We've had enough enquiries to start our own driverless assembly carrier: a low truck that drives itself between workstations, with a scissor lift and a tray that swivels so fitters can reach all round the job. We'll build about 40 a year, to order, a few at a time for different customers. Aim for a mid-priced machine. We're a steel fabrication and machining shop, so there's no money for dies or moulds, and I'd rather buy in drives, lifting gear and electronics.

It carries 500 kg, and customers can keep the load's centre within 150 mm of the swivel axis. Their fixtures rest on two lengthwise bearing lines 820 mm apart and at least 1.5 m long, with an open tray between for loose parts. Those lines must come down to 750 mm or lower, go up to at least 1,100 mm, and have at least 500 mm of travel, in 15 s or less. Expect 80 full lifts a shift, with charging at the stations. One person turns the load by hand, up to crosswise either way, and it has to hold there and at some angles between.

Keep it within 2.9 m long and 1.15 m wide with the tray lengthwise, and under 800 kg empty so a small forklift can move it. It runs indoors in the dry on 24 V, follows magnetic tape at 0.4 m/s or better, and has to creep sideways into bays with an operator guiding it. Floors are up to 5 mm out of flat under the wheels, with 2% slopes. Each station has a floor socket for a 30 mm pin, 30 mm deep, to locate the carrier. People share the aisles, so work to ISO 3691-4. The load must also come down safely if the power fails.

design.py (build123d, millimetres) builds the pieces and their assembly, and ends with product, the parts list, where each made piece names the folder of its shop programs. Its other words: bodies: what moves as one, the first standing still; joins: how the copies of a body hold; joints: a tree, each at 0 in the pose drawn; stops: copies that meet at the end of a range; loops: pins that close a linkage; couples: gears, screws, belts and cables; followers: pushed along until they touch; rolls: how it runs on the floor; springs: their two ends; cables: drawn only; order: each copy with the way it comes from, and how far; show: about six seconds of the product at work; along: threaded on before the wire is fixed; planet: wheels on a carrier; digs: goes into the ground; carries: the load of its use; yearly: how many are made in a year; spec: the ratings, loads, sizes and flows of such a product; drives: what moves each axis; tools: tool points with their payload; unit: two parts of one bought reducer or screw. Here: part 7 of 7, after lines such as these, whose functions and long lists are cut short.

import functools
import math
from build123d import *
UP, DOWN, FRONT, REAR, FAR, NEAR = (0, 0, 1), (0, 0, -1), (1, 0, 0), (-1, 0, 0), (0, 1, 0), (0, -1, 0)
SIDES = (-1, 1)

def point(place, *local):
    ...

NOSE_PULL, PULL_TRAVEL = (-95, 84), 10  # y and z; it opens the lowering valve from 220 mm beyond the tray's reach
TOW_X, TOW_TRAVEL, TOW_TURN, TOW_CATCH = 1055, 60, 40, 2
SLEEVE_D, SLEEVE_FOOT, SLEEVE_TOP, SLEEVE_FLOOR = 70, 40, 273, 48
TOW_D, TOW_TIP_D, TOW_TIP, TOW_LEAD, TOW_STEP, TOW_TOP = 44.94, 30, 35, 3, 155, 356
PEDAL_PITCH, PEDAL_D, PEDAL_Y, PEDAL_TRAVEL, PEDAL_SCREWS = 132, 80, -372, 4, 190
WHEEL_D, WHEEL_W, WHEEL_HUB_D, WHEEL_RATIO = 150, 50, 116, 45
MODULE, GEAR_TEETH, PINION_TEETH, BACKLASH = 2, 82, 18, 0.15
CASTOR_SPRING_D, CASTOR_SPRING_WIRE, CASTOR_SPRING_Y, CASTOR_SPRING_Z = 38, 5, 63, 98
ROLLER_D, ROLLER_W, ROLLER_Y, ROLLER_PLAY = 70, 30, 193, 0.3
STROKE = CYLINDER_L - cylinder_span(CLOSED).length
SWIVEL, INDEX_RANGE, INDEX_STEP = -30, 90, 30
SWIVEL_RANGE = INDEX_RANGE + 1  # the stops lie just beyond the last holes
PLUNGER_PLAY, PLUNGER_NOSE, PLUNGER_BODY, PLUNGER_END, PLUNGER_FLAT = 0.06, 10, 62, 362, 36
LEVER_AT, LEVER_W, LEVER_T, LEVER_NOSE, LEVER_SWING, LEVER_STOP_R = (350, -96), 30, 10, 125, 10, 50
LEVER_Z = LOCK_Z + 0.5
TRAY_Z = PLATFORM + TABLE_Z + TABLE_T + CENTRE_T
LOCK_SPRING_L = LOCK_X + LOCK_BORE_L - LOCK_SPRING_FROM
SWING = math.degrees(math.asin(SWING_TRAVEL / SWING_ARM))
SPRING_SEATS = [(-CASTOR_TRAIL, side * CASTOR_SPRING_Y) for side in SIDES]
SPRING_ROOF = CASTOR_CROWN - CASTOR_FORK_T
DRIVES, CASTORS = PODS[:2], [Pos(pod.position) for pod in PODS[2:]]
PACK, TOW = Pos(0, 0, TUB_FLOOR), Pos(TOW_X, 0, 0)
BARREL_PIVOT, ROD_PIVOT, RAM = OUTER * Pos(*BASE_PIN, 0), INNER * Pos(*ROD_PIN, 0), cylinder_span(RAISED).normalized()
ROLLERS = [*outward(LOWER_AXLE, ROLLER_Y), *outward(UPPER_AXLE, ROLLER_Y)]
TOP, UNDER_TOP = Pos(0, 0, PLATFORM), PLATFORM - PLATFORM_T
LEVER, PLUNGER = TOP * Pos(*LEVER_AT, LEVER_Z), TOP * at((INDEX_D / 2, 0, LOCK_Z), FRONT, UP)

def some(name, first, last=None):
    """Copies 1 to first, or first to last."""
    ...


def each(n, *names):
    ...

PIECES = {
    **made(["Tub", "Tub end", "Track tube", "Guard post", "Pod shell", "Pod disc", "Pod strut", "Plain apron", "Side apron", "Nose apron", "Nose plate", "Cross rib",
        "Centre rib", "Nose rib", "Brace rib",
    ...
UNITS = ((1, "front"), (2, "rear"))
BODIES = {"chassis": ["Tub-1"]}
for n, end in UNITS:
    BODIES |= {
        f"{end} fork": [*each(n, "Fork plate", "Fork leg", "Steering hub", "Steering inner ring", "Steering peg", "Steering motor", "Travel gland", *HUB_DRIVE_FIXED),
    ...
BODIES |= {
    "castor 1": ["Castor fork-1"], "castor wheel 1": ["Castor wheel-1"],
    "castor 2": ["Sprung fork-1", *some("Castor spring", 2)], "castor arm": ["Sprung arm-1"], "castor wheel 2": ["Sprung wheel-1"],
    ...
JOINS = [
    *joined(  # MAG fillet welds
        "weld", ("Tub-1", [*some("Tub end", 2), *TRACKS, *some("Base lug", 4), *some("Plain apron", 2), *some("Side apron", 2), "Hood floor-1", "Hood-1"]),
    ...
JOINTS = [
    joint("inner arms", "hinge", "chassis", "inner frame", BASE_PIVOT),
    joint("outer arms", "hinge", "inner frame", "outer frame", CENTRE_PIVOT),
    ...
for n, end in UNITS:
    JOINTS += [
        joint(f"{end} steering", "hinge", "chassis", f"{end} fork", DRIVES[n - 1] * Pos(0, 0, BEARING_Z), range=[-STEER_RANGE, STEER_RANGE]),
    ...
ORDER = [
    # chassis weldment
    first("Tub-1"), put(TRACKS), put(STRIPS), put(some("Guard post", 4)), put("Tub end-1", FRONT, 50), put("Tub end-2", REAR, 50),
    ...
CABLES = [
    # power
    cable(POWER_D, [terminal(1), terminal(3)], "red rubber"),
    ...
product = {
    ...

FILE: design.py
    "pieces": PIECES,
    "bodies": BODIES,
    "joins": JOINS,
    "joints": JOINTS,
    "loops": [
        {"between": ["rod", "inner frame"], "at": list(ROD_PIVOT.position), "axis": FAR},
        {"between": ["chassis", "roller 1"], "type": "slot", "at": point(ROLLERS[0], 0, 0, ROLLER_W), "axis": FAR, "along": FRONT},
        {"between": ["platform", "roller 3"], "type": "slot", "at": point(ROLLERS[2], 0, 0, ROLLER_W), "axis": FAR, "along": FRONT},
        {"between": ["lever", "plunger"], "type": "slot", "at": point(TOP, LEVER_AT[0], 0, LEVER_Z + LEVER_T / 2), "axis": UP, "along": FAR}],

    "stops": [
        {"joint": "lift", "at": -STROKE, "between": ["Down stop-1", "Guard bolt-1"]},
        {"joint": "lift", "at": 0, "between": ["Cylinder rod-1", "Cylinder barrel-1"]},
        *[{"joint": "swivel", "at": side * SWIVEL_RANGE - SWIVEL, "between": ["Swivel striker-1", f"Damper body-{n}"]} for n, side in enumerate(SIDES, 1)],
        *[{"joint": "lowering knob", "at": z, "between": ["Lowering knob-1", "Lowering pull-1"]} for z in (0, PULL_TRAVEL)],
        {"joint": "lock lever", "at": 0, "between": ["Lock plunger-1", "Index ring-1"]},
        {"joint": "lock lever", "at": LEVER_SWING, "between": ["Lock lever-1", "Stop post-1"]},
        *[{"joint": "front pin.slide", "at": z, "between": ["Front pin-1", "Pin stop screw-1"]} for z in (0, TOW_TRAVEL)],
        *[{"joint": "castor arm", "at": side * SWING, "between": ["Sprung arm-1", "Sprung fork-1"]} for side in SIDES],
        *[{"joint": f"pedal {n}", "at": PEDAL_TRAVEL, "between": [f"Pedal-{n}", "Foot switch-1"]} for n in (1, 2)]],
    "couples": [couple for n, end in UNITS for couple in (
        {"follows": f"{end} pinion", "drive": f"{end} steering", "ratio": GEAR_TEETH / PINION_TEETH, "between": each(n, "Steering pinion", "Steering gear"),
            "planet": True},
        {"follows": f"{end} rotor", "drive": f"{end} wheel", "ratio": -WHEEL_RATIO, "between": each(n, "Travel rotor", "Wheel hub"), "unit": True})],
    "followers": [{"joint": f"limit plunger {n}", "between": [f"Limit plunger-{n}", "Outer arm-1"], "toward": 1} for n in (1, 2)] + [
        {"joint": f"damper {n}", "between": [f"Damper rod-{n}", "Swivel striker-1"], "toward": 1} for n in (1, 2)],
    "springs": [
        *[{"copy": f"Castor spring-{k}", "from": ["castor arm", point(CASTORS[1], x, y, CASTOR_SPRING_Z)], "to": ["castor 2", point(CASTORS[1], x, y, SPRING_ROOF)]}
          for k, (x, y) in enumerate(SPRING_SEATS, 1)],
        {"copy": "Pin spring-1", "from": ["chassis", point(TOW, 0, 0, SLEEVE_FLOOR)], "to": ["front pin", point(TOW, 0, 0, TOW_STEP)]},
        {"copy": "Lock spring-1", "from": ["platform", point(PLUNGER, 0, 0, PLUNGER_BODY + LOCK_SPRING_L)], "to": ["plunger", point(PLUNGER, 0, 0, PLUNGER_BODY)]}],
    "drives": [
        # 110 bar working, 115 at the relief valve, 3 l/min. The cylinder only pushes: the platform sinks by its weight through the lowering valve.
        {"joint": "lift", "by": ["Cylinder barrel-1", "Cylinder rod-1"], "rated": 42300, "peak": 44200, "speed": 13, "brake": True},  # the brake is a check valve
        # By itself it travels only along its length, lowered and with the tray lengthwise, at 0.5 m/s forward and 0.3 backward, behind the leading scanner's field of 600 x 1300.
        # It stops in 85 mm of delay (0.17 s) and 62 mm of braking (2 m/s2); with 100 for the scanner's error and 150 for a foot, that is 400.
        # Sideways it only creeps, at 0.1 m/s, while an operator holds the pendant's enabling switch. The safety relay watches these limits.
        *[{"joint": f"{end} wheel", "by": each(n, "Travel stator", "Travel rotor"), "rated": 54, "peak": 150, "speed": 380, "brake": True} for n, end in UNITS],
        *[{"joint": f"{end} steering", "by": each(n, "Steering motor", "Steering shaft"), "rated": 65, "peak": 130, "speed": 30} for n, end in UNITS]],
    "rolls": {"along": FRONT, "wheels": [*[[f"{end} wheel", f"Drive tyre-{n}"] for n, end in UNITS], ["castor wheel 1", "Castor wheel-1"],
        ["castor wheel 2", "Sprung wheel-1"]]},
    "digs": ["Front pin-1"],  # into a station's floor socket
    # The rating holds for a load whose centre lies within 150 mm of the swivel's axis
    "tools": [{"on": "Centre plate-1", "at": [0, 0, TRAY_Z], "payload_kg": 500}],
    "carries": [{"on": [*some("Tray side", 2), "Centre plate-1"], "newtons": 4900}, {"on": some("Rail", 2), "newtons": 4900}],
    "cables": CABLES,
    "order": ORDER,
    "show": [
        {"move": {"lock lever": LEVER_SWING}, "seconds": 0.2},
        {"move": {"swivel": -SWIVEL}, "seconds": 0.5},
        {"move": {"lock lever": 0}, "seconds": 0.2},
        {"move": {"lift": -STROKE}, "seconds": 1.3},
        {"move": {"roll": 600}, "seconds": 1.5},
        {"move": {"front steering": 60, "rear steering": 60}, "seconds": 0.7},
        {"move": {"front steering": 0, "rear steering": 0}, "seconds": 0.7},
        {"move": {"front pin.slide": TOW_TRAVEL}, "seconds": 0.3},
        {"move": {"front pin.turn": -TOW_TURN}, "seconds": 0.2},
        {"move": {"lift": 0}, "seconds": 1.5},
        {"move": {"lock lever": LEVER_SWING}, "seconds": 0.3},
        {"move": {"swivel": INDEX_RANGE - SWIVEL}, "seconds": 1.5},
        {"move": {"lock lever": 0}, "seconds": 0.3}],
    "spec": {"grams": 700000, "volts": 24, "ip": 20, "size": [2611, None, 1262]},
}
